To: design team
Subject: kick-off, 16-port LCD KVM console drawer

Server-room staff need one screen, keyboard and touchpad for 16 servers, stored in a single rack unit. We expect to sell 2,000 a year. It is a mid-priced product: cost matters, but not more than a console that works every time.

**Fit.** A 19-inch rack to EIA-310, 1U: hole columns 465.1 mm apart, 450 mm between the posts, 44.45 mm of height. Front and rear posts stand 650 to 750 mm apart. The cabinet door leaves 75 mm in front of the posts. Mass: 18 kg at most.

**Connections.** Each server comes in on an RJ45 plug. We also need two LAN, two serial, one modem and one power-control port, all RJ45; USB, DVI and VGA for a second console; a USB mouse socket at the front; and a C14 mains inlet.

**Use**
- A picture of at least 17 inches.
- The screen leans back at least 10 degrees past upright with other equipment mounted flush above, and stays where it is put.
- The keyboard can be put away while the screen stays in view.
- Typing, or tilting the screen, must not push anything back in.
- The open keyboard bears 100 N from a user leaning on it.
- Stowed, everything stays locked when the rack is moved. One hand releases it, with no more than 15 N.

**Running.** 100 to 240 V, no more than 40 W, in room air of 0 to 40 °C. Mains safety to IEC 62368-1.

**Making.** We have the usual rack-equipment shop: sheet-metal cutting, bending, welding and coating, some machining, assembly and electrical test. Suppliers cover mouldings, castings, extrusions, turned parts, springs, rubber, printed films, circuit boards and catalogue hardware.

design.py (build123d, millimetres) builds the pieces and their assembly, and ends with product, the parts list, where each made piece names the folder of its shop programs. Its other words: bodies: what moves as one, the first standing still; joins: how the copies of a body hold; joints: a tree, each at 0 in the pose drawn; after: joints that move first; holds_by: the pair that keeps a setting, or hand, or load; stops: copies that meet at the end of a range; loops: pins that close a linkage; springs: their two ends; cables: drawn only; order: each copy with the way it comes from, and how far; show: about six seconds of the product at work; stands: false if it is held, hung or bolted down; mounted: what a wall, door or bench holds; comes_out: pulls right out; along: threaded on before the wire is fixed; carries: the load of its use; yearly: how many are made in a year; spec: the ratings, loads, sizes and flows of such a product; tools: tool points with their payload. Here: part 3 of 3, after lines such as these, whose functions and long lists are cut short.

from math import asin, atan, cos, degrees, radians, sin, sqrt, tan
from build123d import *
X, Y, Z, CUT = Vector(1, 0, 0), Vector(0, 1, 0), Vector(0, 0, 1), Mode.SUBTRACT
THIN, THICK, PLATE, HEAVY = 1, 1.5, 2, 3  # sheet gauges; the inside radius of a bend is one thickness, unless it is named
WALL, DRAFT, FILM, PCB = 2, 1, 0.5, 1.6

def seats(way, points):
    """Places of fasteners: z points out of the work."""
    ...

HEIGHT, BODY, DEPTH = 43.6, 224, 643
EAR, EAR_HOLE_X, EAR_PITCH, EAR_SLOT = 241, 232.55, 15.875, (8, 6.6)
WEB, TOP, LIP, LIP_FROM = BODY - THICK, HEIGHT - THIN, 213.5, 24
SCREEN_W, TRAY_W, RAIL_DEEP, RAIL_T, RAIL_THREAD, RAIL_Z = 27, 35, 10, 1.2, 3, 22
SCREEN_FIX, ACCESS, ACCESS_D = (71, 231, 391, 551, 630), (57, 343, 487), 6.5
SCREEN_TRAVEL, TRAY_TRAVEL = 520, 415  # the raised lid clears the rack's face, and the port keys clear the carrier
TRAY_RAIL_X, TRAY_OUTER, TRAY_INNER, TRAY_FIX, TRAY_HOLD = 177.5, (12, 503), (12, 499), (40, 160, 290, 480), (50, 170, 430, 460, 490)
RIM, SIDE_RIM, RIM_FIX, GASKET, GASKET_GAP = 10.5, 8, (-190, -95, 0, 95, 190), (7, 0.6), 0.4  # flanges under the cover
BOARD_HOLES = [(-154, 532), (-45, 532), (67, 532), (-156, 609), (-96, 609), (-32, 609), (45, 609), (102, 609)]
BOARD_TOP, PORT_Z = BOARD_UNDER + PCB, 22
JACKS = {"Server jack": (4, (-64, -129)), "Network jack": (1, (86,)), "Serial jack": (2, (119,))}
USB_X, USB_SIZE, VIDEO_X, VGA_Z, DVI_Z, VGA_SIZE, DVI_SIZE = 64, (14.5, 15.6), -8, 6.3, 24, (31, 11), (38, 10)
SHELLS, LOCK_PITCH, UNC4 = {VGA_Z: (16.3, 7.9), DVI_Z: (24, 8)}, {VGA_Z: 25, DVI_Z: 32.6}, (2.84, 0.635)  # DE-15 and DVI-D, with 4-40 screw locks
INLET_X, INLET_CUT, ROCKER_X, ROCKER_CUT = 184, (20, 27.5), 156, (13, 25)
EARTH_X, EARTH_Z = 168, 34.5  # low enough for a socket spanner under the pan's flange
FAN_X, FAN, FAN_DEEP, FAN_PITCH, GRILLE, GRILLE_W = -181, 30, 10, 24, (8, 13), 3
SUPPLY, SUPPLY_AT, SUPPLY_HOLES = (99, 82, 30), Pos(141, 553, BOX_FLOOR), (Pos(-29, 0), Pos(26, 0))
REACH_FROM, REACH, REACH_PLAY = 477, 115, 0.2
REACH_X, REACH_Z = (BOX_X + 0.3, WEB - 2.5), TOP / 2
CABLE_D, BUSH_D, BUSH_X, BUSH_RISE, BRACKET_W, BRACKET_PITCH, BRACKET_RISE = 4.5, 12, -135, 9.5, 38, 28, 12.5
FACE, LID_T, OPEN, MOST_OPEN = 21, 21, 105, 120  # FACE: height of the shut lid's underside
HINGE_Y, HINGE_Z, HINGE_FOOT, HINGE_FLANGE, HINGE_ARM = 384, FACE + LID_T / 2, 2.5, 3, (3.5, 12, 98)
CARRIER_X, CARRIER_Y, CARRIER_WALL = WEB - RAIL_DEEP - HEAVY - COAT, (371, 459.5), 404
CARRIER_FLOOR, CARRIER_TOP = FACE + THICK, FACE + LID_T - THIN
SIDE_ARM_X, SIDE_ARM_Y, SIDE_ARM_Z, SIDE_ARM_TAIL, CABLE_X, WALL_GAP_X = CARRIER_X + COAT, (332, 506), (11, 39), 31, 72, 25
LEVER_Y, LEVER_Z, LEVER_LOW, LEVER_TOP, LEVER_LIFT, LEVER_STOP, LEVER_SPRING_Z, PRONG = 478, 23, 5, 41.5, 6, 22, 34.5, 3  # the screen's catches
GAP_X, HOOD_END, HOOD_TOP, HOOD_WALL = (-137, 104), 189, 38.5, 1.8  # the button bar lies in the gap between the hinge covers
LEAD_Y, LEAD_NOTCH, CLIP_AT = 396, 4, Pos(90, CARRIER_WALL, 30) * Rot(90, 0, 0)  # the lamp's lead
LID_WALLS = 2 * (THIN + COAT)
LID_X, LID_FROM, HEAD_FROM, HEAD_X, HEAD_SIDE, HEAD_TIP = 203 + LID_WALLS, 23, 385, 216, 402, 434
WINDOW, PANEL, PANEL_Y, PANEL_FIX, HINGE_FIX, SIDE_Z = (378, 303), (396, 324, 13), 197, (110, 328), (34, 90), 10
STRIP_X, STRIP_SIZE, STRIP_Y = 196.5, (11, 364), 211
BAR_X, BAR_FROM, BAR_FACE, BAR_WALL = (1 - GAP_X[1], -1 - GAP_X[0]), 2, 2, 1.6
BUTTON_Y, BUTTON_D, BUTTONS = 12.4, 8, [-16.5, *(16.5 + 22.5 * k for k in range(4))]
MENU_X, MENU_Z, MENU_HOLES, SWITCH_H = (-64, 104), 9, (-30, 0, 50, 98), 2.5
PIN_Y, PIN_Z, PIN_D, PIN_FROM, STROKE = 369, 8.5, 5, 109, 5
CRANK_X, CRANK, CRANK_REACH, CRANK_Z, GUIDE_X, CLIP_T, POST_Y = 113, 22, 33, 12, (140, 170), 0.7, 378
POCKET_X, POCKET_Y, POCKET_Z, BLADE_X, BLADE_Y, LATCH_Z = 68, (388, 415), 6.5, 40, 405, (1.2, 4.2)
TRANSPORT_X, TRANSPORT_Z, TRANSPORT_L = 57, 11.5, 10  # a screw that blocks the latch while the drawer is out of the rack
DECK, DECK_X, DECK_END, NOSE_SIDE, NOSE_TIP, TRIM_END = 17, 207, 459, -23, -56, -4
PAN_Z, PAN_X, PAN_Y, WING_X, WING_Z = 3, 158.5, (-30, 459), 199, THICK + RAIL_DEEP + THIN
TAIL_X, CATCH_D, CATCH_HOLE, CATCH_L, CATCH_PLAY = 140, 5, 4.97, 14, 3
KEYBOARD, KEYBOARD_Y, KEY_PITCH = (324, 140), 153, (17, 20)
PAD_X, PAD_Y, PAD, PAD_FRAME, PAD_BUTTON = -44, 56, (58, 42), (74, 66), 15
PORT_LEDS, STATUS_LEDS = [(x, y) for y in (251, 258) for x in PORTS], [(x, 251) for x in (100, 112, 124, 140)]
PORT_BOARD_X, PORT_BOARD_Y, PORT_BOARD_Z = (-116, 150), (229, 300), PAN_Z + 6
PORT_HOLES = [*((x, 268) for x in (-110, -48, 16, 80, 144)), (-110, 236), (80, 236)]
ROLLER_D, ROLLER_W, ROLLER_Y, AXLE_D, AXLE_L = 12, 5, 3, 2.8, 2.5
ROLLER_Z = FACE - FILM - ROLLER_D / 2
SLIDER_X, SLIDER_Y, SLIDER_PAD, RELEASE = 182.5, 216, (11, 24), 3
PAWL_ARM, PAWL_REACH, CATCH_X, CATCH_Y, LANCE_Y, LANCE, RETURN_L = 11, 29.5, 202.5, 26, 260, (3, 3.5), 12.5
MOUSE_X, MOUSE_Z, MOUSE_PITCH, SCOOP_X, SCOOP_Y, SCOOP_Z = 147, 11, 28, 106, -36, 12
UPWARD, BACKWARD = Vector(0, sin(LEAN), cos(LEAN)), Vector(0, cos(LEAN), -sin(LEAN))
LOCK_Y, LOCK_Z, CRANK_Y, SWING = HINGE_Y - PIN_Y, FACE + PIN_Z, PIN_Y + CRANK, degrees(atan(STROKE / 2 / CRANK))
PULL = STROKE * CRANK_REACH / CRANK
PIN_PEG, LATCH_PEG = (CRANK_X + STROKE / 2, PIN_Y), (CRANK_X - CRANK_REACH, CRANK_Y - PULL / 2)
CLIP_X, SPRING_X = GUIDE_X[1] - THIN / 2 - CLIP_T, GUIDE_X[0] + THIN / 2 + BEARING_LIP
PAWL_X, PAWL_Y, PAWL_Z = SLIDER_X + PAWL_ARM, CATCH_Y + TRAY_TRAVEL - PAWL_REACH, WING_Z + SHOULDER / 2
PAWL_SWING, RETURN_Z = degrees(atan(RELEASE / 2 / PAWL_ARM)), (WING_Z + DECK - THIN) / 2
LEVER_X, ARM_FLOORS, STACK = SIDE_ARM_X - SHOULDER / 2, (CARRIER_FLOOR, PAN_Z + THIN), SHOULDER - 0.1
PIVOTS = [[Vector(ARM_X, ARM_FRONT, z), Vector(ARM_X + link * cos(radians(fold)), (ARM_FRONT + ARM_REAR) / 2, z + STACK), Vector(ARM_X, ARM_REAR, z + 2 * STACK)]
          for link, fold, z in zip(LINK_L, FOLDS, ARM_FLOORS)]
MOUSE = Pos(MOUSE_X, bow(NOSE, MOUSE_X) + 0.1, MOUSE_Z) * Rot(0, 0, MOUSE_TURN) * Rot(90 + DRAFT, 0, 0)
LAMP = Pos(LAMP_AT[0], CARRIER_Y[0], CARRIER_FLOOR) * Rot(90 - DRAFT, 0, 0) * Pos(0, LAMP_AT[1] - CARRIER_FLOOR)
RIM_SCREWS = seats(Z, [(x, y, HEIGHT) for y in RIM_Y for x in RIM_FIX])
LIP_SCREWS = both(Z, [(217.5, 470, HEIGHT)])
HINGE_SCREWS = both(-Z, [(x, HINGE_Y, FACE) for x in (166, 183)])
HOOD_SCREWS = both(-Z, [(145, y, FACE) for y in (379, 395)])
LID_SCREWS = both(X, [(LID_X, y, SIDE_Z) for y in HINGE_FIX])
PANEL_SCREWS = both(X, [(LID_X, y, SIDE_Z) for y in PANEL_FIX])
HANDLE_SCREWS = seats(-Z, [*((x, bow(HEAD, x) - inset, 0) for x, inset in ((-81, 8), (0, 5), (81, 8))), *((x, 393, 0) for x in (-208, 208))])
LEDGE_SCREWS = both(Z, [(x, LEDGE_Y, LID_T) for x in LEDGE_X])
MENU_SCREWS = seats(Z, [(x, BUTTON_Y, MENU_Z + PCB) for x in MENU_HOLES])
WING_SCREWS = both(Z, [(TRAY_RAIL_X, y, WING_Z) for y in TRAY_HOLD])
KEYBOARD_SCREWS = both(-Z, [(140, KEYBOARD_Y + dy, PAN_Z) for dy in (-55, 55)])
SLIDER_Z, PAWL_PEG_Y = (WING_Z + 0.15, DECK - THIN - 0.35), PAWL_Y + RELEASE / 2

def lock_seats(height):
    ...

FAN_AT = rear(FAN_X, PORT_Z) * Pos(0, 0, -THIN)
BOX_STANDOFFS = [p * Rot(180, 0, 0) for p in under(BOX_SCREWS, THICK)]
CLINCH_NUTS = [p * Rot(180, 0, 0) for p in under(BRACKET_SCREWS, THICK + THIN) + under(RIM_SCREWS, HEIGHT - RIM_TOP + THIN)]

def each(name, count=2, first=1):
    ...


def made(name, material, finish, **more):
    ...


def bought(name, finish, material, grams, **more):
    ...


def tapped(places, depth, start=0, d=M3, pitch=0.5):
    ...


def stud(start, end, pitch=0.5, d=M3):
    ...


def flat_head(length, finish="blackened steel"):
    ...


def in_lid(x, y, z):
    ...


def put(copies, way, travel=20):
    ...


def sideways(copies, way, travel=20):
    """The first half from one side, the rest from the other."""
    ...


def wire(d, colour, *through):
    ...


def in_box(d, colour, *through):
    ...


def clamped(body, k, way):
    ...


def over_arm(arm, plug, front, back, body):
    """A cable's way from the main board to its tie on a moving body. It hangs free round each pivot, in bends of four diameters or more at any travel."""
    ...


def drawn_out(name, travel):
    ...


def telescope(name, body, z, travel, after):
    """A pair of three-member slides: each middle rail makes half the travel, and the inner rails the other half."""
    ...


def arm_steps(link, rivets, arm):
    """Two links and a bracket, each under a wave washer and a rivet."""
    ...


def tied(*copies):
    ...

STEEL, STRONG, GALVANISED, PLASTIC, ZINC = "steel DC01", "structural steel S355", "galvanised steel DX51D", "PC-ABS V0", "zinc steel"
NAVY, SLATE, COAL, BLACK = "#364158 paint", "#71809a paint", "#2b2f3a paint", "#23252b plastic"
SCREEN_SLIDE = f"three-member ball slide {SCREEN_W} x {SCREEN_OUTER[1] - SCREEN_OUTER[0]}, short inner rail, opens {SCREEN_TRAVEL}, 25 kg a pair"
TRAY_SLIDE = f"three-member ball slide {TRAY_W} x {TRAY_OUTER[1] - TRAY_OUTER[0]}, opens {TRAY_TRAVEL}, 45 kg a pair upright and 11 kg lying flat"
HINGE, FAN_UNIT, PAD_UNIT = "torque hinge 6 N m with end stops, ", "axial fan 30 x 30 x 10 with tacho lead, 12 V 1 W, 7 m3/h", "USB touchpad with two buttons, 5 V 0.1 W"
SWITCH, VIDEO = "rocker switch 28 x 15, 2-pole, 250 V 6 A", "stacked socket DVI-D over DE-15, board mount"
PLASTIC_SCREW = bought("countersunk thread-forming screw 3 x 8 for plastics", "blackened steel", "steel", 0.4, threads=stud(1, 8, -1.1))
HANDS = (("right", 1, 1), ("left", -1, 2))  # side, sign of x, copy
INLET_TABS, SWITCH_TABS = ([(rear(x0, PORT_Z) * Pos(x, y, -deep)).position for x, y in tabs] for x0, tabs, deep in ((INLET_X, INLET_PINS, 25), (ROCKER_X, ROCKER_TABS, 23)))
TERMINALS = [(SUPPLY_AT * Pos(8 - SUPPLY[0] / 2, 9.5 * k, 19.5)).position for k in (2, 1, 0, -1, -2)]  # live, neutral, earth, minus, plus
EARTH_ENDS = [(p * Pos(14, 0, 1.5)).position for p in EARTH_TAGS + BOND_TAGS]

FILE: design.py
POWER_PLUG, SCREEN_PLUG, TRAY_PLUG, FAN_PLUG = (62, 552), (-128, 532), (-98, 532), (-155, 560)  # headers on the main board
PORT_PLUGS, MENU_PLUG, LAMP_PLUG = {"main": (-85, 296), "keyboard": (100, 296), "touchpad": (112, 296), "mouse": (124, 296)}, -54, -60
ARMS = (("", "Arm link", each("Arm rivet", 3), "carrier"), ("tray ", "Tray link", ["Tray rivet-1", *each("Arm rivet", 2, 4)], "tray"))  # prefix of the bodies, link, rivets, what it feeds
CATCHES_UP, SLIDERS_DRAWN = {f"{side} catch": LEVER_LIFT for side, _, _ in HANDS}, {f"{side} slider": RELEASE for side, _, _ in HANDS}
SCREEN_OUT, TRAY_OUT = drawn_out("screen", SCREEN_TRAVEL), drawn_out("keyboard", TRAY_TRAVEL)

LENSES, TIE_NAME = each("Light pipe", PORT_LEDS + STATUS_LEDS), "cable tie 2.5 x 100, nylon, 80 N"

product = {
    "name": "Dual-rail LCD console drawer with 16-port KVM switch",
    "yearly": 2000,
    "pieces": {
        **made("Right frame", STRONG, COAL), **made("Left frame", STRONG, COAL), **made("Sill", "mild steel S235", ZINC), **made("Strike", STEEL, ZINC),
        **made("Rear pan", GALVANISED, ZINC), **made("Rear cover", GALVANISED, "#4b4e55 paint"), **made("Main board", "FR4", "green plastic"),
        **made("Rear bracket", STRONG, COAL), **made("Arm bracket", STEEL, ZINC), **made("Arm link", STEEL, ZINC), **made("Tray link", STEEL, ZINC),
        **made("Carrier pan", STEEL, COAL), **made("Carrier cover", STEEL, "#4b4e55 paint"), **made("Side arm", STEEL, ZINC), **made("Screen catch", STEEL, ZINC),
        **made("Right hinge cover", PLASTIC, "#2f3848 plastic"), **made("Left hinge cover", PLASTIC, "#2f3848 plastic"),
        **made("Bezel", STEEL, SLATE), **made("Lid back", STEEL, COAL), **made("Glide strip", "PET", "#93939c plastic"),
        **made("Button bar", PLASTIC, BLACK), **made("Bar overlay", "PET", "#f0f1f3 plastic"), **made("Menu keypad", "silicone", "#8d97a8 plastic"),
        **made("Menu board", "FR4", "green plastic"), **made("Handle", PLASTIC, BLACK), **made("Release latch", "acetal (POM)", "#8d97a8 plastic"),
        **made("Crank", STEEL, ZINC), **made("Lock pin", "free-cutting steel 11SMnPb30", "nickel"), **made("Pin guide", STEEL, SLATE),
        **made("Pin spring", "stainless steel 304", "stainless steel"), **made("Return spring", "stainless steel 304", "stainless steel"),
        **made("Tray pan", GALVANISED, ZINC), **made("Deck", STEEL, NAVY), **made("Front trim", PLASTIC, BLACK),
        **made("Touchpad frame", PLASTIC, "#6c6e74 plastic"), **made("Palm rest", "PC", "#62646a plastic"), **made("Port overlay", "PET", "#cfd0d2 plastic"),
        **made("Port keypad", "silicone", "#9a9ca2 plastic"), **made("Port board", "FR4", "green plastic"),
        **made("Roller", "acetal (POM)", BLACK), **made("Slider", "acetal (POM)", "#4d5160 plastic"), **made("Pawl", STEEL, ZINC),
        "Screen outer rail": bought(SCREEN_SLIDE, ZINC, "steel", 260, threads=tapped(seats(-Z, [(0, y, 0) for y in SCREEN_FIX]), RAIL_THREAD)),
        "Screen rail cap": bought(SCREEN_SLIDE, "white plastic", "acetal", 1.5),
        "Screen middle rail": bought(SCREEN_SLIDE, ZINC, "steel", 170), "Screen inner rail": bought(SCREEN_SLIDE, ZINC, "steel", 80),
        "Tray outer rail": bought(TRAY_SLIDE, ZINC, "steel", 250, threads=tapped(seats(-Z, [(0, y, 0) for y in TRAY_FIX]), RAIL_THREAD)),
        "Tray middle rail": bought(TRAY_SLIDE, ZINC, "steel", 170),
        "Tray inner rail": bought(TRAY_SLIDE, ZINC, "steel", 160, threads=tapped(seats(Z, [(0, y, RAIL_DEEP) for y in TRAY_HOLD]), RAIL_THREAD)),
        "Right hinge foot": bought(HINGE + "right", "blackened steel", "steel", 80, threads=tapped(HINGE_SCREWS[:2], 5, THICK)),
        "Left hinge foot": bought(HINGE + "left", "blackened steel", "steel", 80, threads=tapped(HINGE_SCREWS[2:], 5, THICK)),
        "Right hinge arm": bought(HINGE + "right", "blackened steel", "steel", 45, threads=tapped(LID_SCREWS[2:], HINGE_ARM[0], LID_WALLS)),
        "Left hinge arm": bought(HINGE + "left", "blackened steel", "steel", 45, threads=tapped(LID_SCREWS[:2], HINGE_ARM[0], LID_WALLS)),
        "LCD panel": bought("19 inch LCD panel 1280 x 1024 with LED backlight and driver, 12 V 14 W", "#bcc6ce plastic", "glass", 1800, threads=tapped(PANEL_SCREWS, 5, LID_X - PANEL[0] / 2)),
        "Keyboard": bought("low-profile USB keyboard module 324 x 140, 5 V 0.3 W", "#3a3c42 plastic", "ABS", 450, threads=tapped(KEYBOARD_SCREWS, 5, THIN)),
        "Touchpad": bought(PAD_UNIT, "#5c5e63 plastic", "ABS", 20), "Touchpad buttons": bought(PAD_UNIT, "#b4c4dc plastic", "ABS", 4),
        "Keyboard lamp": bought("snap-in LED lamp 22 x 8 with a plug for its lead, 12 V 0.5 W", "white plastic", "PC", 3),
        "Mouse socket": bought("USB-A panel socket with lead, screws 28 apart", "nickel", "PBT", 8, threads=tapped([Pos(s * MOUSE_PITCH / 2, 0) for s in (1, -1)], 4, WALL + 0.3)),
        **{name: bought(f"shielded RJ45 jack 2 x {n} with panel fingers{' and magnetics' * (name == 'Network jack')}, board mount", "nickel", "PBT", 11 * n) for name, (n, _) in JACKS.items()},
        "Console USB socket": bought("double USB-A socket with panel fingers, board mount", "nickel", "PBT", 5),
        **{name: bought(VIDEO, finish, "PBT", grams, threads=tapped(lock_seats(z), 6, 0, *UNC4)) for name, finish, grams, z in (("VGA socket", "#3558b8 plastic", 10, VGA_Z), ("DVI socket", "white plastic", 14, DVI_Z))},
        "Screw lock": bought("D-sub screw lock 4-40, hexagon 4.75 x 4.8", "nickel", "brass", 0.7, threads=stud(0, 6, *UNC4[::-1])),
        "Mains inlet": bought("upright C14 mains inlet, 250 V 10 A, clipped in", "black plastic", "PA6", 11),
        "Mains switch": bought(SWITCH, "black plastic", "PA6", 7), "Rocker": bought(SWITCH, "black plastic", "PA6", 2),
        "Power supply": bought("enclosed power supply 100-240 V to 12 V 50 W, 4.2 A, with fuse, 99 x 82 x 30", "aluminium", "aluminium", 230,
                               threads=tapped([p * Rot(180, 0, 0) for p in SUPPLY_HOLES], 5)),
        "Fan frame": bought(FAN_UNIT, "black plastic", "PBT", 5), "Fan rotor": bought(FAN_UNIT, "black plastic", "PBT", 4),
        "Strain relief bush": bought("split nylon strain relief bush, hole 12, round cable 4.5, 1 mm panel", "black plastic", "PA6", 0.9),
        **{name: bought("self-adhesive conductive foam gasket tape 7 x 0.6", "#9a9ca2 plastic", "foam", grams) for name, grams in (("Long gasket", 0.6), ("Side gasket", 0.2))},
        "Earth stud": {"bought": "STUD M4x8"}, "Toothed washer": bought("toothed lock washer DIN 6797 M4", ZINC, "steel", 0.1), "Clinch nut": {"bought": "CLINCH M3"},
        **{name: bought(TIE_NAME, "black plastic", "PA6", 0.3, flexible=True) for name in ("Arm tie", "Floor tie")},
        "Pin bearing": bought("slit acetal clip bearing 5 x 6.2 for 1 mm sheet", "black plastic", "acetal", 0.05, flexible=True),
        "Light pipe": bought("press-fit front-mount light pipe 3 x 5, head 3.5", "clear", "PC", 0.05), "Bumper": bought("self-adhesive rubber bumper strip 30 x 5 x 3", "black rubber", "rubber", 0.5),
        "Catch screw": bought("low-head shoulder screw 5 x 1.7, M3, with locking patch", ZINC, "steel", 1, threads=stud(0, 2.4)),
        "Earth screw": {"bought": "ISO7380 M4x10"}, "Earth nut": {"bought": "ISO4032 M4"}, "Earth tag": bought("toothed crimp ring terminal M4", "tin", "copper", 0.6),
        "Cable clip": bought("self-adhesive nylon cable clip 12 x 10", "black plastic", "PA6", 0.5),
        "Cable clamp": bought("self-adhesive locking nylon cable clamp 12 x 10, for 4 to 5", "black plastic", "PA6", 0.6),
        **{f"{name} rivet": bought(f"shoulder rivet 5 x {shoulder}, shank 3, for {sheet} sheet", ZINC, "steel", 1, set=True) for name, shoulder, sheet in (("Arm", 2.1, THICK), ("Tray", 2.1, THIN), ("Pawl", 1.7, THIN))},
        "Panel standoff": bought("male-female hexagon standoff M3 x 5 + 4", "brass", "brass", 1.1, threads=stud(0, 4) + tapped([Pos(0, 0, 5)], 4)),
        "Deck standoff": bought("female-female hexagon standoff M3 x 12", "brass", "brass", 2, threads=tapped([Pos(0, 0, 12)], 12)),
        **{name: {"bought": f"STANDOFF M3x{n}"} for name, n in (("Box standoff", 4), ("Board standoff", 4), ("Port standoff", 6), ("Touchpad standoff", 8), ("Carrier standoff", 20), ("Latch post", 20), ("Tongue post", 6))},
        **{f"{name} screw": flat_head(n) for name, n in (("Cover", 5), ("Supply", 5), ("Slide", 5), ("Box", 5), ("Hinge", 5), ("Sill", 6), ("Lid", 5), ("Keyboard", 5), ("Carrier", 6), ("Deck", 6))},
        "Strike screw": flat_head(4, ZINC), "Mouse socket screw": flat_head(6, ZINC),
        **{f"{name} screw": {"bought": f"ISO7045 M3x{n}"} for name, n in (("Fan", 16), ("Wing", 4), ("Board", 5), ("Bracket", 5), ("Touchpad", 5), ("Port", 6))},
        **{f"{name} screw": PLASTIC_SCREW for name in ("Hinge cover", "Bar", "Handle", "Trim")},
        "Transport screw": bought("pan-head thread-forming screw 3 x 10 for plastics", ZINC, "steel", 0.8, threads=stud(0, TRANSPORT_L, -1.1)),
        "Side arm screw": {"bought": "ISO7380 M3x4"}, "Flange screw": {"bought": "ISO7380 M3x8"},  # these and the wing screws go in with thread locker
        "Wave washer": {"bought": "DIN137 M5"},
        "Fan nut": {"bought": "ISO10511 M3"}, "Catch pin": {"bought": f"ISO2338 {CATCH_D}x{CATCH_L}"}, "Crank screw": {"bought": "TAPPING 2.9x6.5"},
        "Menu screw": {"bought": "TAPPING 2.2x6.5"}, "Crank washer": {"bought": "ISO7089 M3"}, "Pin clip": {"bought": "DIN6799 4"},
        "Pin peg": bought("slotted spring pin ISO 8752 2 x 10, heavy duty", "blackened steel", "spring steel", 0.15, flexible=True),
    },

    "bodies": {
        "frame": ["Right frame-1"],
        "carrier": ["Carrier pan-1", "Carrier cover-1", "Right hinge foot-1", "Left hinge foot-1", "Right hinge cover-1", "Left hinge cover-1", "Keyboard lamp-1", "Cable clip-1", "Cable clamp-1", "Floor tie-1", "Arm rivet-1", "Wave washer-1",
                    *each("Screen inner rail"), *each("Side arm"), *each("Side arm screw", 4), *each("Flange screw", 4), *each("Carrier standoff", 4), *each("Carrier screw", 4),
                    *each("Hinge screw", HINGE_SCREWS), *each("Hinge cover screw", HOOD_SCREWS), *each("Catch screw", 4), *each("Return spring", 2, 3)],
        "lid": ["Bezel-1", "Lid back-1", "LCD panel-1", "Right hinge arm-1", "Left hinge arm-1", "Latch post-1", "Tongue post-1", "Cable clamp-2", "Button bar-1", "Bar overlay-1", "Menu keypad-1", "Menu board-1", "Handle-1", "Transport screw-1",
                *each("Panel standoff", 4), *each("Lid screw", 9), *each("Glide strip"), *each("Menu screw", MENU_SCREWS), *each("Bar screw"), *each("Handle screw", HANDLE_SCREWS + LEDGE_SCREWS),
                *each("Crank washer"), *each("Crank screw"), *each("Pin guide"), *each("Pin spring"), *each("Pin bearing", 4)],
        "tray": ["Tray pan-1", "Deck-1", "Front trim-1", "Mouse socket-1", "Keyboard-1", "Touchpad-1", "Touchpad buttons-1", "Touchpad frame-1", "Palm rest-1", "Port overlay-1",
                 "Port keypad-1", "Port board-1", *each("Tray inner rail"), *each("Wing screw", WING_SCREWS), *each("Deck standoff"), *each("Deck screw", 4), *each("Trim screw", 8),
                 *each("Mouse socket screw"), *each("Keyboard screw", 4), *each("Touchpad standoff"), *each("Touchpad screw"), *each("Port standoff", PORT_HOLES),
                 *each("Port screw", PORT_HOLES), *each("Pawl rivet"), *each("Return spring"), *each("Bumper"), *LENSES, "Floor tie-2", "Tray rivet-1", "Wave washer-4"],
        "latch": ["Release latch-1"], "rocker": ["Rocker-1"], "rotor": ["Fan rotor-1"],
        **{f"{prefix}{end} link": [f"{link}-{k}", rivets[k], f"Wave washer-{3 * arm + k + 1}", *each("Arm tie", 3, 6 * arm + 3 * k - 2)]
           for arm, (prefix, link, rivets, _) in enumerate(ARMS) for k, end in ((1, "front"), (2, "rear"))},
        **{f"{side} {body}": [f"{piece}-{k}" for piece in pieces] for side, _, k in HANDS
           for body, pieces in (("roller", ["Roller"]), ("slider", ["Slider"]), ("pawl", ["Pawl"]), ("catch", ["Screen catch"]), ("bracket", ["Rear bracket"]),
                                ("screen rail", ["Screen middle rail"]), ("keyboard rail", ["Tray middle rail"]))},
        **{f"{side} {body}": [f"{piece}-{3 - k}" for piece in pieces] for side, _, k in HANDS
           for body, pieces in (("crank", ["Crank"]), ("pin", ["Lock pin", "Pin peg", "Pin clip"]))},
    },

    "joins": [
        *[[f"Catch pin-{k}", f"Sill-{k}", "press"] for k in (1, 2)],
        *[[c, sheet, "stake"] for c, sheet in zip(ARMS[0][2] + ARMS[1][2] + each("Pawl rivet"), ["Carrier pan-1", *each("Arm link"), "Tray pan-1", *each("Tray link"), "Tray pan-1", "Tray pan-1"])],
        *[[c, link, "tie"] for k, link in enumerate(each("Arm link") + each("Tray link")) for c in each("Arm tie", 3, 3 * k + 1)],
        ["Floor tie-1", "Carrier pan-1", "tie"], ["Floor tie-2", "Tray pan-1", "tie"], ["Cable clamp-1", "Carrier pan-1", "glue"], ["Cable clamp-2", "Lid back-1", "glue"],
        *[[c, "Lid back-1", "press"] for c in ("Latch post-1", "Tongue post-1")], *[[c, "Carrier pan-1", "press"] for c in each("Carrier standoff", 4)],
        *[[c, "Rear pan-1", "press"] for c in each("Board standoff", BOARD_HOLES) + each("Box standoff", BOX_STANDOFFS) + each("Clinch nut", CLINCH_NUTS)],
        *[[c, sheet, "press"] for c, sheet in zip(each("Earth stud", 3), ("Right frame-1", "Left frame-1", "Rear cover-1"))],
        *[[c, "Deck-1", "press"] for c in LENSES], *[[c, sheet, "snap"] for c, sheet in zip(each("Pin bearing", 4), [*each("Pin guide"), "Bezel-1", "Bezel-1"])],
        *[[c, "Tray pan-1", "press"] for c in each("Port standoff", PORT_HOLES) + each("Touchpad standoff")],
        *[[f"Pin peg-{k}", f"Lock pin-{k}", "press"] for k in (1, 2)], *[[f"Pin clip-{k}", f"Lock pin-{k}", "snap"] for k in (1, 2)],
        *[[c, "Bezel-1", "weld"] for c in each("Pin guide")],  # spot welds
        *[[c, "Main board-1", "solder"] for c in [*each("Server jack"), "Network jack-1", "Serial jack-1", "Console USB socket-1", "VGA socket-1", "DVI socket-1"]],
        *[[c, "Rear pan-1", "snap"] for c in ["Mains inlet-1", "Mains switch-1", *each("Strain relief bush")]], ["Keyboard lamp-1", "Right hinge cover-1", "snap"],
        *[[c, "Bezel-1", "glue"] for c in each("Glide strip")], ["Bar overlay-1", "Button bar-1", "glue"], ["Cable clip-1", "Carrier pan-1", "glue"],
        *[[c, "Deck-1", "glue"] for c in ("Touchpad frame-1", "Palm rest-1", "Port overlay-1", *each("Bumper"))], *[[c, "Rear pan-1", "glue"] for c in each("Long gasket") + each("Side gasket")],
    ],
    "joints": [
        # The pins lock screen and lid only while the lid is shut and home; drawn out, the lid rises without the release
        # The catches ride up on the sills on the way out, and need a finger only on the way in
        *telescope("screen", "carrier", RAIL_Z, SCREEN_TRAVEL, CATCHES_UP),
        {"name": "lid", "type": "hinge", "on": "carrier", "moves": "lid", "at": [0, HINGE_Y, HINGE_Z], "axis": -X, "range": [-OPEN, MOST_OPEN - OPEN],
         "after": {"release": PULL}, "holds_by": ["Right hinge foot-1", "Right hinge arm-1"]},
        # The tray comes out as far as the screen has; its pawls ride over the pins on the way out, and need the sliders only on the way in
        *telescope("keyboard", "tray", THICK, TRAY_TRAVEL, SCREEN_OUT | SLIDERS_DRAWN),
        {"name": "release", "type": "slide", "on": "lid", "moves": "latch", "at": in_lid(0, BLADE_Y, LATCH_Z[1]), "axis": UPWARD, "range": [0, PULL], "holds_by": "hand"},
        *[joint for (prefix, *_), (_, elbow, last) in zip(ARMS, PIVOTS) for joint in (
            {"name": f"{prefix}arm", "type": "hinge", "on": "frame", "moves": f"{prefix}rear link", "at": last, "axis": Z},
            {"name": f"{prefix}elbow", "type": "hinge", "on": f"{prefix}rear link", "moves": f"{prefix}front link", "at": elbow, "axis": Z})],
        {"name": "mains", "type": "hinge", "on": "frame", "moves": "rocker", "at": [ROCKER_X, DEPTH + 1, PORT_Z], "axis": X, "range": [0, 16]},
        {"name": "fan", "type": "hinge", "on": "frame", "moves": "rotor", "at": FAN_AT.position, "axis": Y},
        *[joint for side, s, _ in HANDS for joint in (
            {"name": f"{side} crank", "type": "hinge", "on": "lid", "moves": f"{side} crank", "at": in_lid(-s * CRANK_X, CRANK_Y, CRANK_Z), "axis": BACKWARD * s},
            {"name": f"{side} pin", "type": "slide", "on": "lid", "moves": f"{side} pin", "at": in_lid(-s * GUIDE_X[0], PIN_Y, PIN_Z), "axis": -X * s, "range": [0, STROKE]},
            {"name": f"{side} catch", "type": "hinge", "on": "carrier", "moves": f"{side} catch", "at": [s * LEVER_X, LEVER_Y, LEVER_Z], "axis": X, "range": [0, LEVER_LIFT]},
            {"name": f"{side} bracket", "type": "slide", "on": "frame", "moves": f"{side} bracket", "at": [s * LIP, DEPTH, REACH_Z], "axis": Y, "range": [0, REACH], "comes_out": True},
            {"name": f"{side} roller", "type": "hinge", "on": "tray", "moves": f"{side} roller", "at": [s * STRIP_X, ROLLER_Y, ROLLER_Z], "axis": X},
            {"name": f"{side} slider", "type": "slide", "on": "tray", "moves": f"{side} slider", "at": [s * SLIDER_X, SLIDER_Y, WING_Z], "axis": -Y, "range": [0, RELEASE]},
            {"name": f"{side} pawl", "type": "hinge", "on": "tray", "moves": f"{side} pawl", "at": [s * PAWL_X, PAWL_Y, PAWL_Z], "axis": Z * s})],
    ],
    "loops": [
        *[{"between": [f"{prefix}front link", body], "at": pivots[0], "axis": Z} for (prefix, *_, body), pivots in zip(ARMS, PIVOTS)],
        *[loop for side, s, _ in HANDS for loop in (
            {"between": [f"{side} crank", "latch"], "type": "slot", "at": in_lid(-s * LATCH_PEG[0], LATCH_PEG[1], CRANK_Z), "axis": BACKWARD, "along": X * s * CRANK_REACH + UPWARD * PULL / 2},
            {"between": [f"{side} crank", f"{side} pin"], "type": "slot", "at": in_lid(-s * PIN_PEG[0], PIN_PEG[1], CRANK_Z), "axis": BACKWARD, "along": X * s * STROKE / 2 - UPWARD * CRANK},
            {"between": [f"{side} pawl", f"{side} slider"], "type": "slot", "at": [s * SLIDER_X, PAWL_PEG_Y, PAWL_Z], "axis": Z, "along": [-s * PAWL_ARM, RELEASE / 2, 0]})],
    ],
    "stops": [
        *[{"joint": joint, "at": at, "between": [f"{slide} middle rail-{k}", f"{slide} {other} rail-{k}"]} for slide, out in (("Screen", SCREEN_OUT), ("Tray", TRAY_OUT))
          for (joint, travel), other, k in zip(out.items(), ("outer", "outer", "inner"), (1, 2, 1)) for at in (0, travel)],
        *[{"joint": f"{side} catch", "at": at, "between": [f"Screen catch-{k}", f"Catch screw-{2 * k}"]} for side, _, k in HANDS for at in (0, LEVER_LIFT)],
        *[{"joint": f"{side} bracket", "at": 0, "between": [f"Rear bracket-{k}", f"{side.title()} frame-1"]} for side, _, k in HANDS],
        # Home, the shut lid lies on the tray's rollers; drawn out, on a pad in each hinge
        {"joint": "lid", "at": -OPEN, "between": ["Glide strip-2", "Roller-1"]}, {"joint": "lid", "at": MOST_OPEN - OPEN, "between": ["Right hinge arm-1", "Right hinge foot-1"]},
        *[{"joint": "release", "at": at, "between": ["Release latch-1", "Latch post-1"]} for at in (0, PULL)],
        *[{"joint": f"{side} slider", "at": at, "between": [f"Slider-{k}", "Deck-1"]} for side, _, k in HANDS for at in (0, RELEASE)],
    ],
    "springs": [spring for side, s, k in HANDS for spring in (
        {"copy": f"Pin spring-{3 - k}", "from": ["lid", in_lid(-s * SPRING_X, PIN_Y, PIN_Z)], "to": [f"{side} pin", in_lid(-s * CLIP_X, PIN_Y, PIN_Z)]},
        {"copy": f"Return spring-{2 + k}", "from": ["carrier", [s * LEVER_X, CARRIER_Y[1], LEVER_SPRING_Z]], "to": [f"{side} catch", [s * LEVER_X, CARRIER_Y[1] + RETURN_L, LEVER_SPRING_Z]]},
        {"copy": f"Return spring-{k}", "from": ["tray", [s * SLIDER_X, LANCE_Y + THIN / 2, RETURN_Z]], "to": [f"{side} slider", [s * SLIDER_X, LANCE_Y + THIN / 2 + RETURN_L, RETURN_Z]]})],
    "cables": [
        in_box(2.4, "brown", (INLET_TABS[0], -Y), (SWITCH_TABS[0], Y)), in_box(2.4, "blue", (INLET_TABS[1], -Y), (SWITCH_TABS[2], Y)),
        in_box(2.4, "brown", (SWITCH_TABS[1], -Y), ((125, 600, 30), -X), (TERMINALS[0], -Z)), in_box(2.4, "blue", (SWITCH_TABS[3], -Y), ((125, 603, 35), -X), (TERMINALS[1], -Z)),
        in_box(2.4, "green", (INLET_TABS[2], -Y), ((EARTH_X, 622, 12), Y), (EARTH_ENDS[0], Z)), in_box(2.4, "green", (EARTH_ENDS[1], -Z), ((EARTH_X, 612, 18), -Y), ((125, 606, 38), -X), (TERMINALS[2], -Z)),
        in_box(2.4, "green", (EARTH_ENDS[2], -X), ((150, 600, 20), Z), (EARTH_ENDS[3], X)),
        in_box(2, "black", (TERMINALS[3], Z), ((POWER_PLUG[0], POWER_PLUG[1] + 2, BOARD_TOP), -Z)), in_box(2, "red", (TERMINALS[4], Z), ((POWER_PLUG[0], POWER_PLUG[1] - 2, BOARD_TOP), -Z)),
        *[in_box(1, colour, ((FAN_X + FAN / 2 - 0.6, DEPTH - THIN - FAN_DEEP, z), -Y), ((FAN_PLUG[0], FAN_PLUG[1] + dy, BOARD_TOP), -Z)) for colour, z, dy in (("yellow", PORT_Z - 1.5, 2), ("red", PORT_Z, 0), ("black", PORT_Z + 1.5, -2))],
        # Video, 12 V and I2C. It twists along the hinge, between two clamps. Its video pairs have no tracks on the main board
        wire(CABLE_D, "black", *over_arm(0, SCREEN_PLUG, "front link", "rear link", "carrier"), ("carrier", (-100, 416, 25), X), ("carrier", (0, 442, 26), X), clamped("carrier", 0, -Y),
             ("carrier", (WALL_GAP_X, CARRIER_WALL, 26), -Y), ("carrier", (WALL_GAP_X + 20, HINGE_Y + 3, 26), X), ("lid", in_lid(-CABLE_X, LID_FROM - 6, 16), UPWARD), clamped("lid", 1, UPWARD),
             ("lid", in_lid(-CABLE_X, 60, THIN + PANEL[2]), UPWARD - BACKWARD)),
        wire(2.5, "black", ("lid", in_lid(-CABLE_X + 5, PANEL_Y - PANEL[1] / 2, 12), -UPWARD), ("lid", in_lid(-CABLE_X + 5, LID_FROM - 3, 13), -UPWARD), ("lid", in_lid(MENU_PLUG, BUTTON_Y, MENU_Z + PCB), -BACKWARD)),
        *[wire(1, colour, ("lid", in_lid(LAMP_PLUG, BUTTON_Y + 1.8 * d, MENU_Z + PCB), BACKWARD), ("lid", in_lid(-CABLE_X - 7 + d / 2, BAR_FROM, 13), -UPWARD),
               ("carrier", (CABLE_X + 8 + d / 2, HINGE_Y + 9, FACE + 3), Y), ("carrier", (CLIP_AT * Pos(0, d / 2, 2.5)).position, X), ("carrier", (GAP_X[1] + 1, LEAD_Y + d / 2, CARRIER_FLOOR + 1.5), X),
               ("carrier", (LAMP * Pos(d, 0, -9)).position, -Y)) for colour, d in (("red", 1), ("black", -1))],
        wire(CABLE_D, "black", *over_arm(1, TRAY_PLUG, "tray front link", "tray rear link", "tray"), ("tray", (*PORT_PLUGS["main"], PORT_BOARD_Z + PCB), -Y)),  # USB, 5 V and I2C
        wire(2, "black", ("tray", (*PORT_PLUGS["keyboard"], PORT_BOARD_Z + PCB), Y), ("tray", (95, 300, 7), -Y), ("tray", (95, KEYBOARD_Y + KEYBOARD[1] / 2 + 3, 7), -Y)),
        wire(2, "black", ("tray", (*PORT_PLUGS["touchpad"], PORT_BOARD_Z + PCB), Y), ("tray", (0, 315, 7), -X), ("tray", (-169, 280, 14), -Y), ("tray", (-169, 80, 14), -Y), ("tray", (PAD_X - 46, PAD_Y + 10, 12.5), X)),
        wire(2.5, "black", ("tray", (*PORT_PLUGS["mouse"], PORT_BOARD_Z + PCB), Y), ("tray", (169, 280, 14), -Y), ("tray", (169, 70, 14), -Y), ("tray", (MOUSE * Pos(0, 0, -18)).position, -Y)),
    ],
    "order": [
        put("Rear pan-1", Z), put(each("Board standoff", BOARD_HOLES) + each("Box standoff", 4), -Z), put(each("Clinch nut", 4), Y),
        put(each("Clinch nut", RIM_FIX, 5), -Z, 50), {"put": each("Clinch nut", RIM_FIX, 10), "path": [-Z * 5, -Y * 15, Z * 50]},
        put("Earth screw-1", Y), *[put(f"Earth {part}-{k}", -Y) for k in (1, 2) for part in ("tag", "nut")],
        put("Mains inlet-1", Y, 40), put(["Mains switch-1", "Rocker-1"], Y, 40),
        {"group": "main board", "steps": [put("Main board-1", Z), put([*each("Server jack"), "Network jack-1", "Serial jack-1", "Console USB socket-1"], Z), put(["VGA socket-1", "DVI socket-1"], Z)]},
        {"put": ["@main board"], "path": [-Y * 18, Z * 50]}, put(each("Screw lock", 4), Y), put(each("Board screw", BOARD_HOLES), Z, 50), put(each("Strain relief bush"), -Y),
        {"put": ["Fan frame-1", "Fan rotor-1"], "path": [-Y * 15, Z * 50]}, put(each("Fan screw"), Y), put(each("Fan nut"), -Y), put("Power supply-1", Z, 50), put(each("Supply screw"), -Z),
        *[step for side, s, k in HANDS for step in (
            {"group": f"{side} side", "steps": [
                put(f"{side.title()} frame-1", Z), put(f"Earth stud-{k}", -Z), put(f"Strike-{k}", -X * s), put(each("Strike screw", 2, 2 * k - 1), -X * s),
                {"group": f"{side} sill", "steps": [put(f"Sill-{k}", Z), put(f"Catch pin-{k}", Z)]}, put(f"@{side} sill", -X * s, 70), put(each("Sill screw", 5, 5 * k - 4), -Z),
                put([f"Screen {part}-{k}" for part in ("outer rail", "rail cap", "middle rail", "inner rail")], Y, 700), put(each("Slide screw", 5, 5 * k - 4), X * s),
                put([f"Tray {part} rail-{k}" for part in ("outer", "middle", "inner")], Z, 50), put(each("Slide screw", 4, 4 * k + 7), -Z)]},
            put(f"@{side} side", -Z, 50))],
        put(each("Box screw", 4), -Z), put(each("Toothed washer"), Z, 50), put("Earth tag-3", Z, 50), put(["Earth nut-3", "Earth nut-5"], Z, 50),
        {"group": "keyboard pan", "steps": [
            put("Tray pan-1", Z), put(each("Port standoff", PORT_HOLES) + each("Touchpad standoff"), -Z),
            put(each("Pawl"), Z), put(each("Pawl rivet"), Z), *arm_steps(*ARMS[1][1:3], 1), put(each("Deck standoff"), Z), put(each("Deck screw", 2, 3), -Z),
            put("Keyboard-1", Z), put(each("Keyboard screw", 4), -Z), put(["Touchpad-1", "Touchpad buttons-1"], Z), put(each("Touchpad screw"), Z),
            put("Port board-1", Z), put(each("Port screw", PORT_HOLES), Z), put("Port keypad-1", Z),
            put(each("Slider"), Z), put(each("Return spring"), Z),
            {"group": "trim", "steps": [put("Front trim-1", Z), {"put": ["Mouse socket-1"], "path": [(MOUSE * Pos(0, 0, -4)).position - MOUSE.position, [0, 0, 20]]},
                                        put(each("Mouse socket screw"), (MOUSE * Pos(0, 0, 1)).position - MOUSE.position), put(each("Roller"), Z)]},
            put("@trim", Z), put(each("Trim screw", 4), -Z), tied(*each("Arm tie", 6, 7), "Floor tie-2")]},
        {"put": ["@keyboard pan"], "path": [-Y * 15, Z * 50]}, put(each("Wing screw", WING_SCREWS), Z, 50), {"put": each("Bracket screw", 2, 3), "path": [-Y * 16, Z * 50]},
        {"group": "deck", "steps": [put("Deck-1", Z), put(LENSES, Z), put(each("Bumper"), -Y)]},
        put("@deck", Z, 50), put(each("Deck screw") + each("Trim screw", 4, 5), Z, 50), put(["Touchpad frame-1", "Palm rest-1", "Port overlay-1"], Z, 50),

        {"group": "hinge carrier", "steps": [
            put("Carrier pan-1", Z), put(each("Carrier standoff", 4), -Z, 30),
            put(["Right hinge foot-1", "Right hinge arm-1"], Z, 30), put(["Left hinge foot-1", "Left hinge arm-1"], Z, 30), put(each("Hinge screw", HINGE_SCREWS), -Z),
            *sideways(each("Side arm"), X), *sideways(each("Flange screw", 4), -X),
            put(each("Return spring", 2, 3), Y, 60), put(each("Screen catch"), Y, 60), *sideways(each("Catch screw", 4), -X),
            *arm_steps(*ARMS[0][1:3], 0), put("Cable clamp-1", Z), tied(*each("Arm tie", 6), "Floor tie-1"),
            put(["Right hinge cover-1", "Left hinge cover-1"], Z, 30), put(each("Hinge cover screw", HOOD_SCREWS), -Z), put(["Keyboard lamp-1", "Cable clip-1"], -Y),
            put("Carrier cover-1", Z), put(each("Carrier screw", 4), Z)]},
        {"put": ["@hinge carrier"], "path": [-Y * 25, Z * 50]}, *sideways(each("Side arm screw", 4), X), {"put": each("Bracket screw"), "path": [-Y * 16, Z * 50]},
        {"group": "cover", "steps": [put("Rear cover-1", Z), put("Earth stud-3", Z), *[put(copy, -Z) for copy in ("Toothed washer-3", "Earth tag-4", "Earth nut-4")]]},
        put(each("Long gasket") + each("Side gasket"), Z), put("@cover", Z), put(each("Cover screw", RIM_SCREWS + LIP_SCREWS), Z),

        {"group": "screen", "steps": [
            put("Bezel-1", BACKWARD), put(each("Pin guide"), BACKWARD, 30), *sideways(each("Pin bearing"), -X, 10), *sideways(each("Pin bearing", 2, 3), -X), put(each("Pin spring"), BACKWARD, 30),
            *[step for k, s in ((1, 1), (2, -1)) for step in (
                {"group": f"pin {k}", "steps": [put(f"Lock pin-{k}", BACKWARD), put(f"Pin peg-{k}", BACKWARD)]}, {"put": [f"@pin {k}"], "path": [X * s * 90, BACKWARD * 30]})], put(each("Pin clip"), BACKWARD, 30),
            {"group": "panel", "steps": [put("LCD panel-1", BACKWARD), *sideways(each("Panel standoff", 4), -X)]}, put("@panel", BACKWARD, 30),
            {"group": "handle", "steps": [put("Handle-1", BACKWARD), put(each("Crank"), -BACKWARD), put(each("Crank washer"), -BACKWARD), put(each("Crank screw"), -BACKWARD), put("Release latch-1", -BACKWARD, 30), put("Transport screw-1", BACKWARD)]},
            put("@handle", BACKWARD, 30), put(each("Handle screw", HANDLE_SCREWS), -BACKWARD),
            {"group": "back", "steps": [
                put("Button bar-1", BACKWARD), put("Bar overlay-1", -BACKWARD), put("Menu keypad-1", BACKWARD, 30), put("Menu board-1", BACKWARD), put(each("Menu screw", MENU_SCREWS), BACKWARD),
                put("Lid back-1", BACKWARD, 30), put(["Latch post-1", "Tongue post-1"], BACKWARD, 30), put("Cable clamp-2", -BACKWARD), put(each("Bar screw"), BACKWARD)]},
            put("@back", BACKWARD, 30), *sideways(each("Lid screw", 4), -X), put("Lid screw-9", -BACKWARD), put(each("Handle screw", LEDGE_SCREWS, 6), BACKWARD), put(each("Glide strip"), -BACKWARD)]},
        put("@screen", UPWARD, 110), *sideways(each("Lid screw", 4, 5), -X), put(each("Rear bracket"), Y, 180),
    ],
    "show": [
        {"move": {"release": PULL}, "seconds": 0.3}, {"move": {"lid": -OPEN, **CATCHES_UP}, "seconds": 1}, {"move": SCREEN_OUT, "seconds": 1.2}, {"move": dict.fromkeys([*CATCHES_UP, "release"], 0), "seconds": 0.2},
        {"move": {"lid": 0}, "seconds": 1}, {"move": SLIDERS_DRAWN, "seconds": 0.2}, {"move": TRAY_OUT, "seconds": 1.1},
        {"move": {**dict.fromkeys(SLIDERS_DRAWN, 0), "mains": 16}, "seconds": 0.2}, {"light": True, "move": {"fan": 1440}, "seconds": 1},
    ],
    "carries": [{"on": ["Deck-1"], "newtons": 100}],
    "stands": False,
    "mounted": ["Right frame-1", "Left frame-1", *each("Rear bracket")],  # by their ears, on the rack's front and rear posts
    "spec": {
        "size": [2 * EAR, DEPTH + THICK - NOSE_TIP, None], "grams": 15300, "volts": 230, "watts": 32.4,
        "mates": [["Right frame-1", "rack 19 1U"], ["Server jack-1", "RJ45 jack"], ["Mains inlet-1", "C14"]],
        "swap": {"pull": [0, -1, 0], "grip": "Front trim-1", "tools": True},  # shut and locked, once the front screws are out; it slides off the rear brackets
        "air": {"in": [0, -1, 0], "watts": 17, "rise": 15},
        "work": [{"drive": "release", "by": "finger", "out": "right pin", "travel": STROKE}],
    },
}
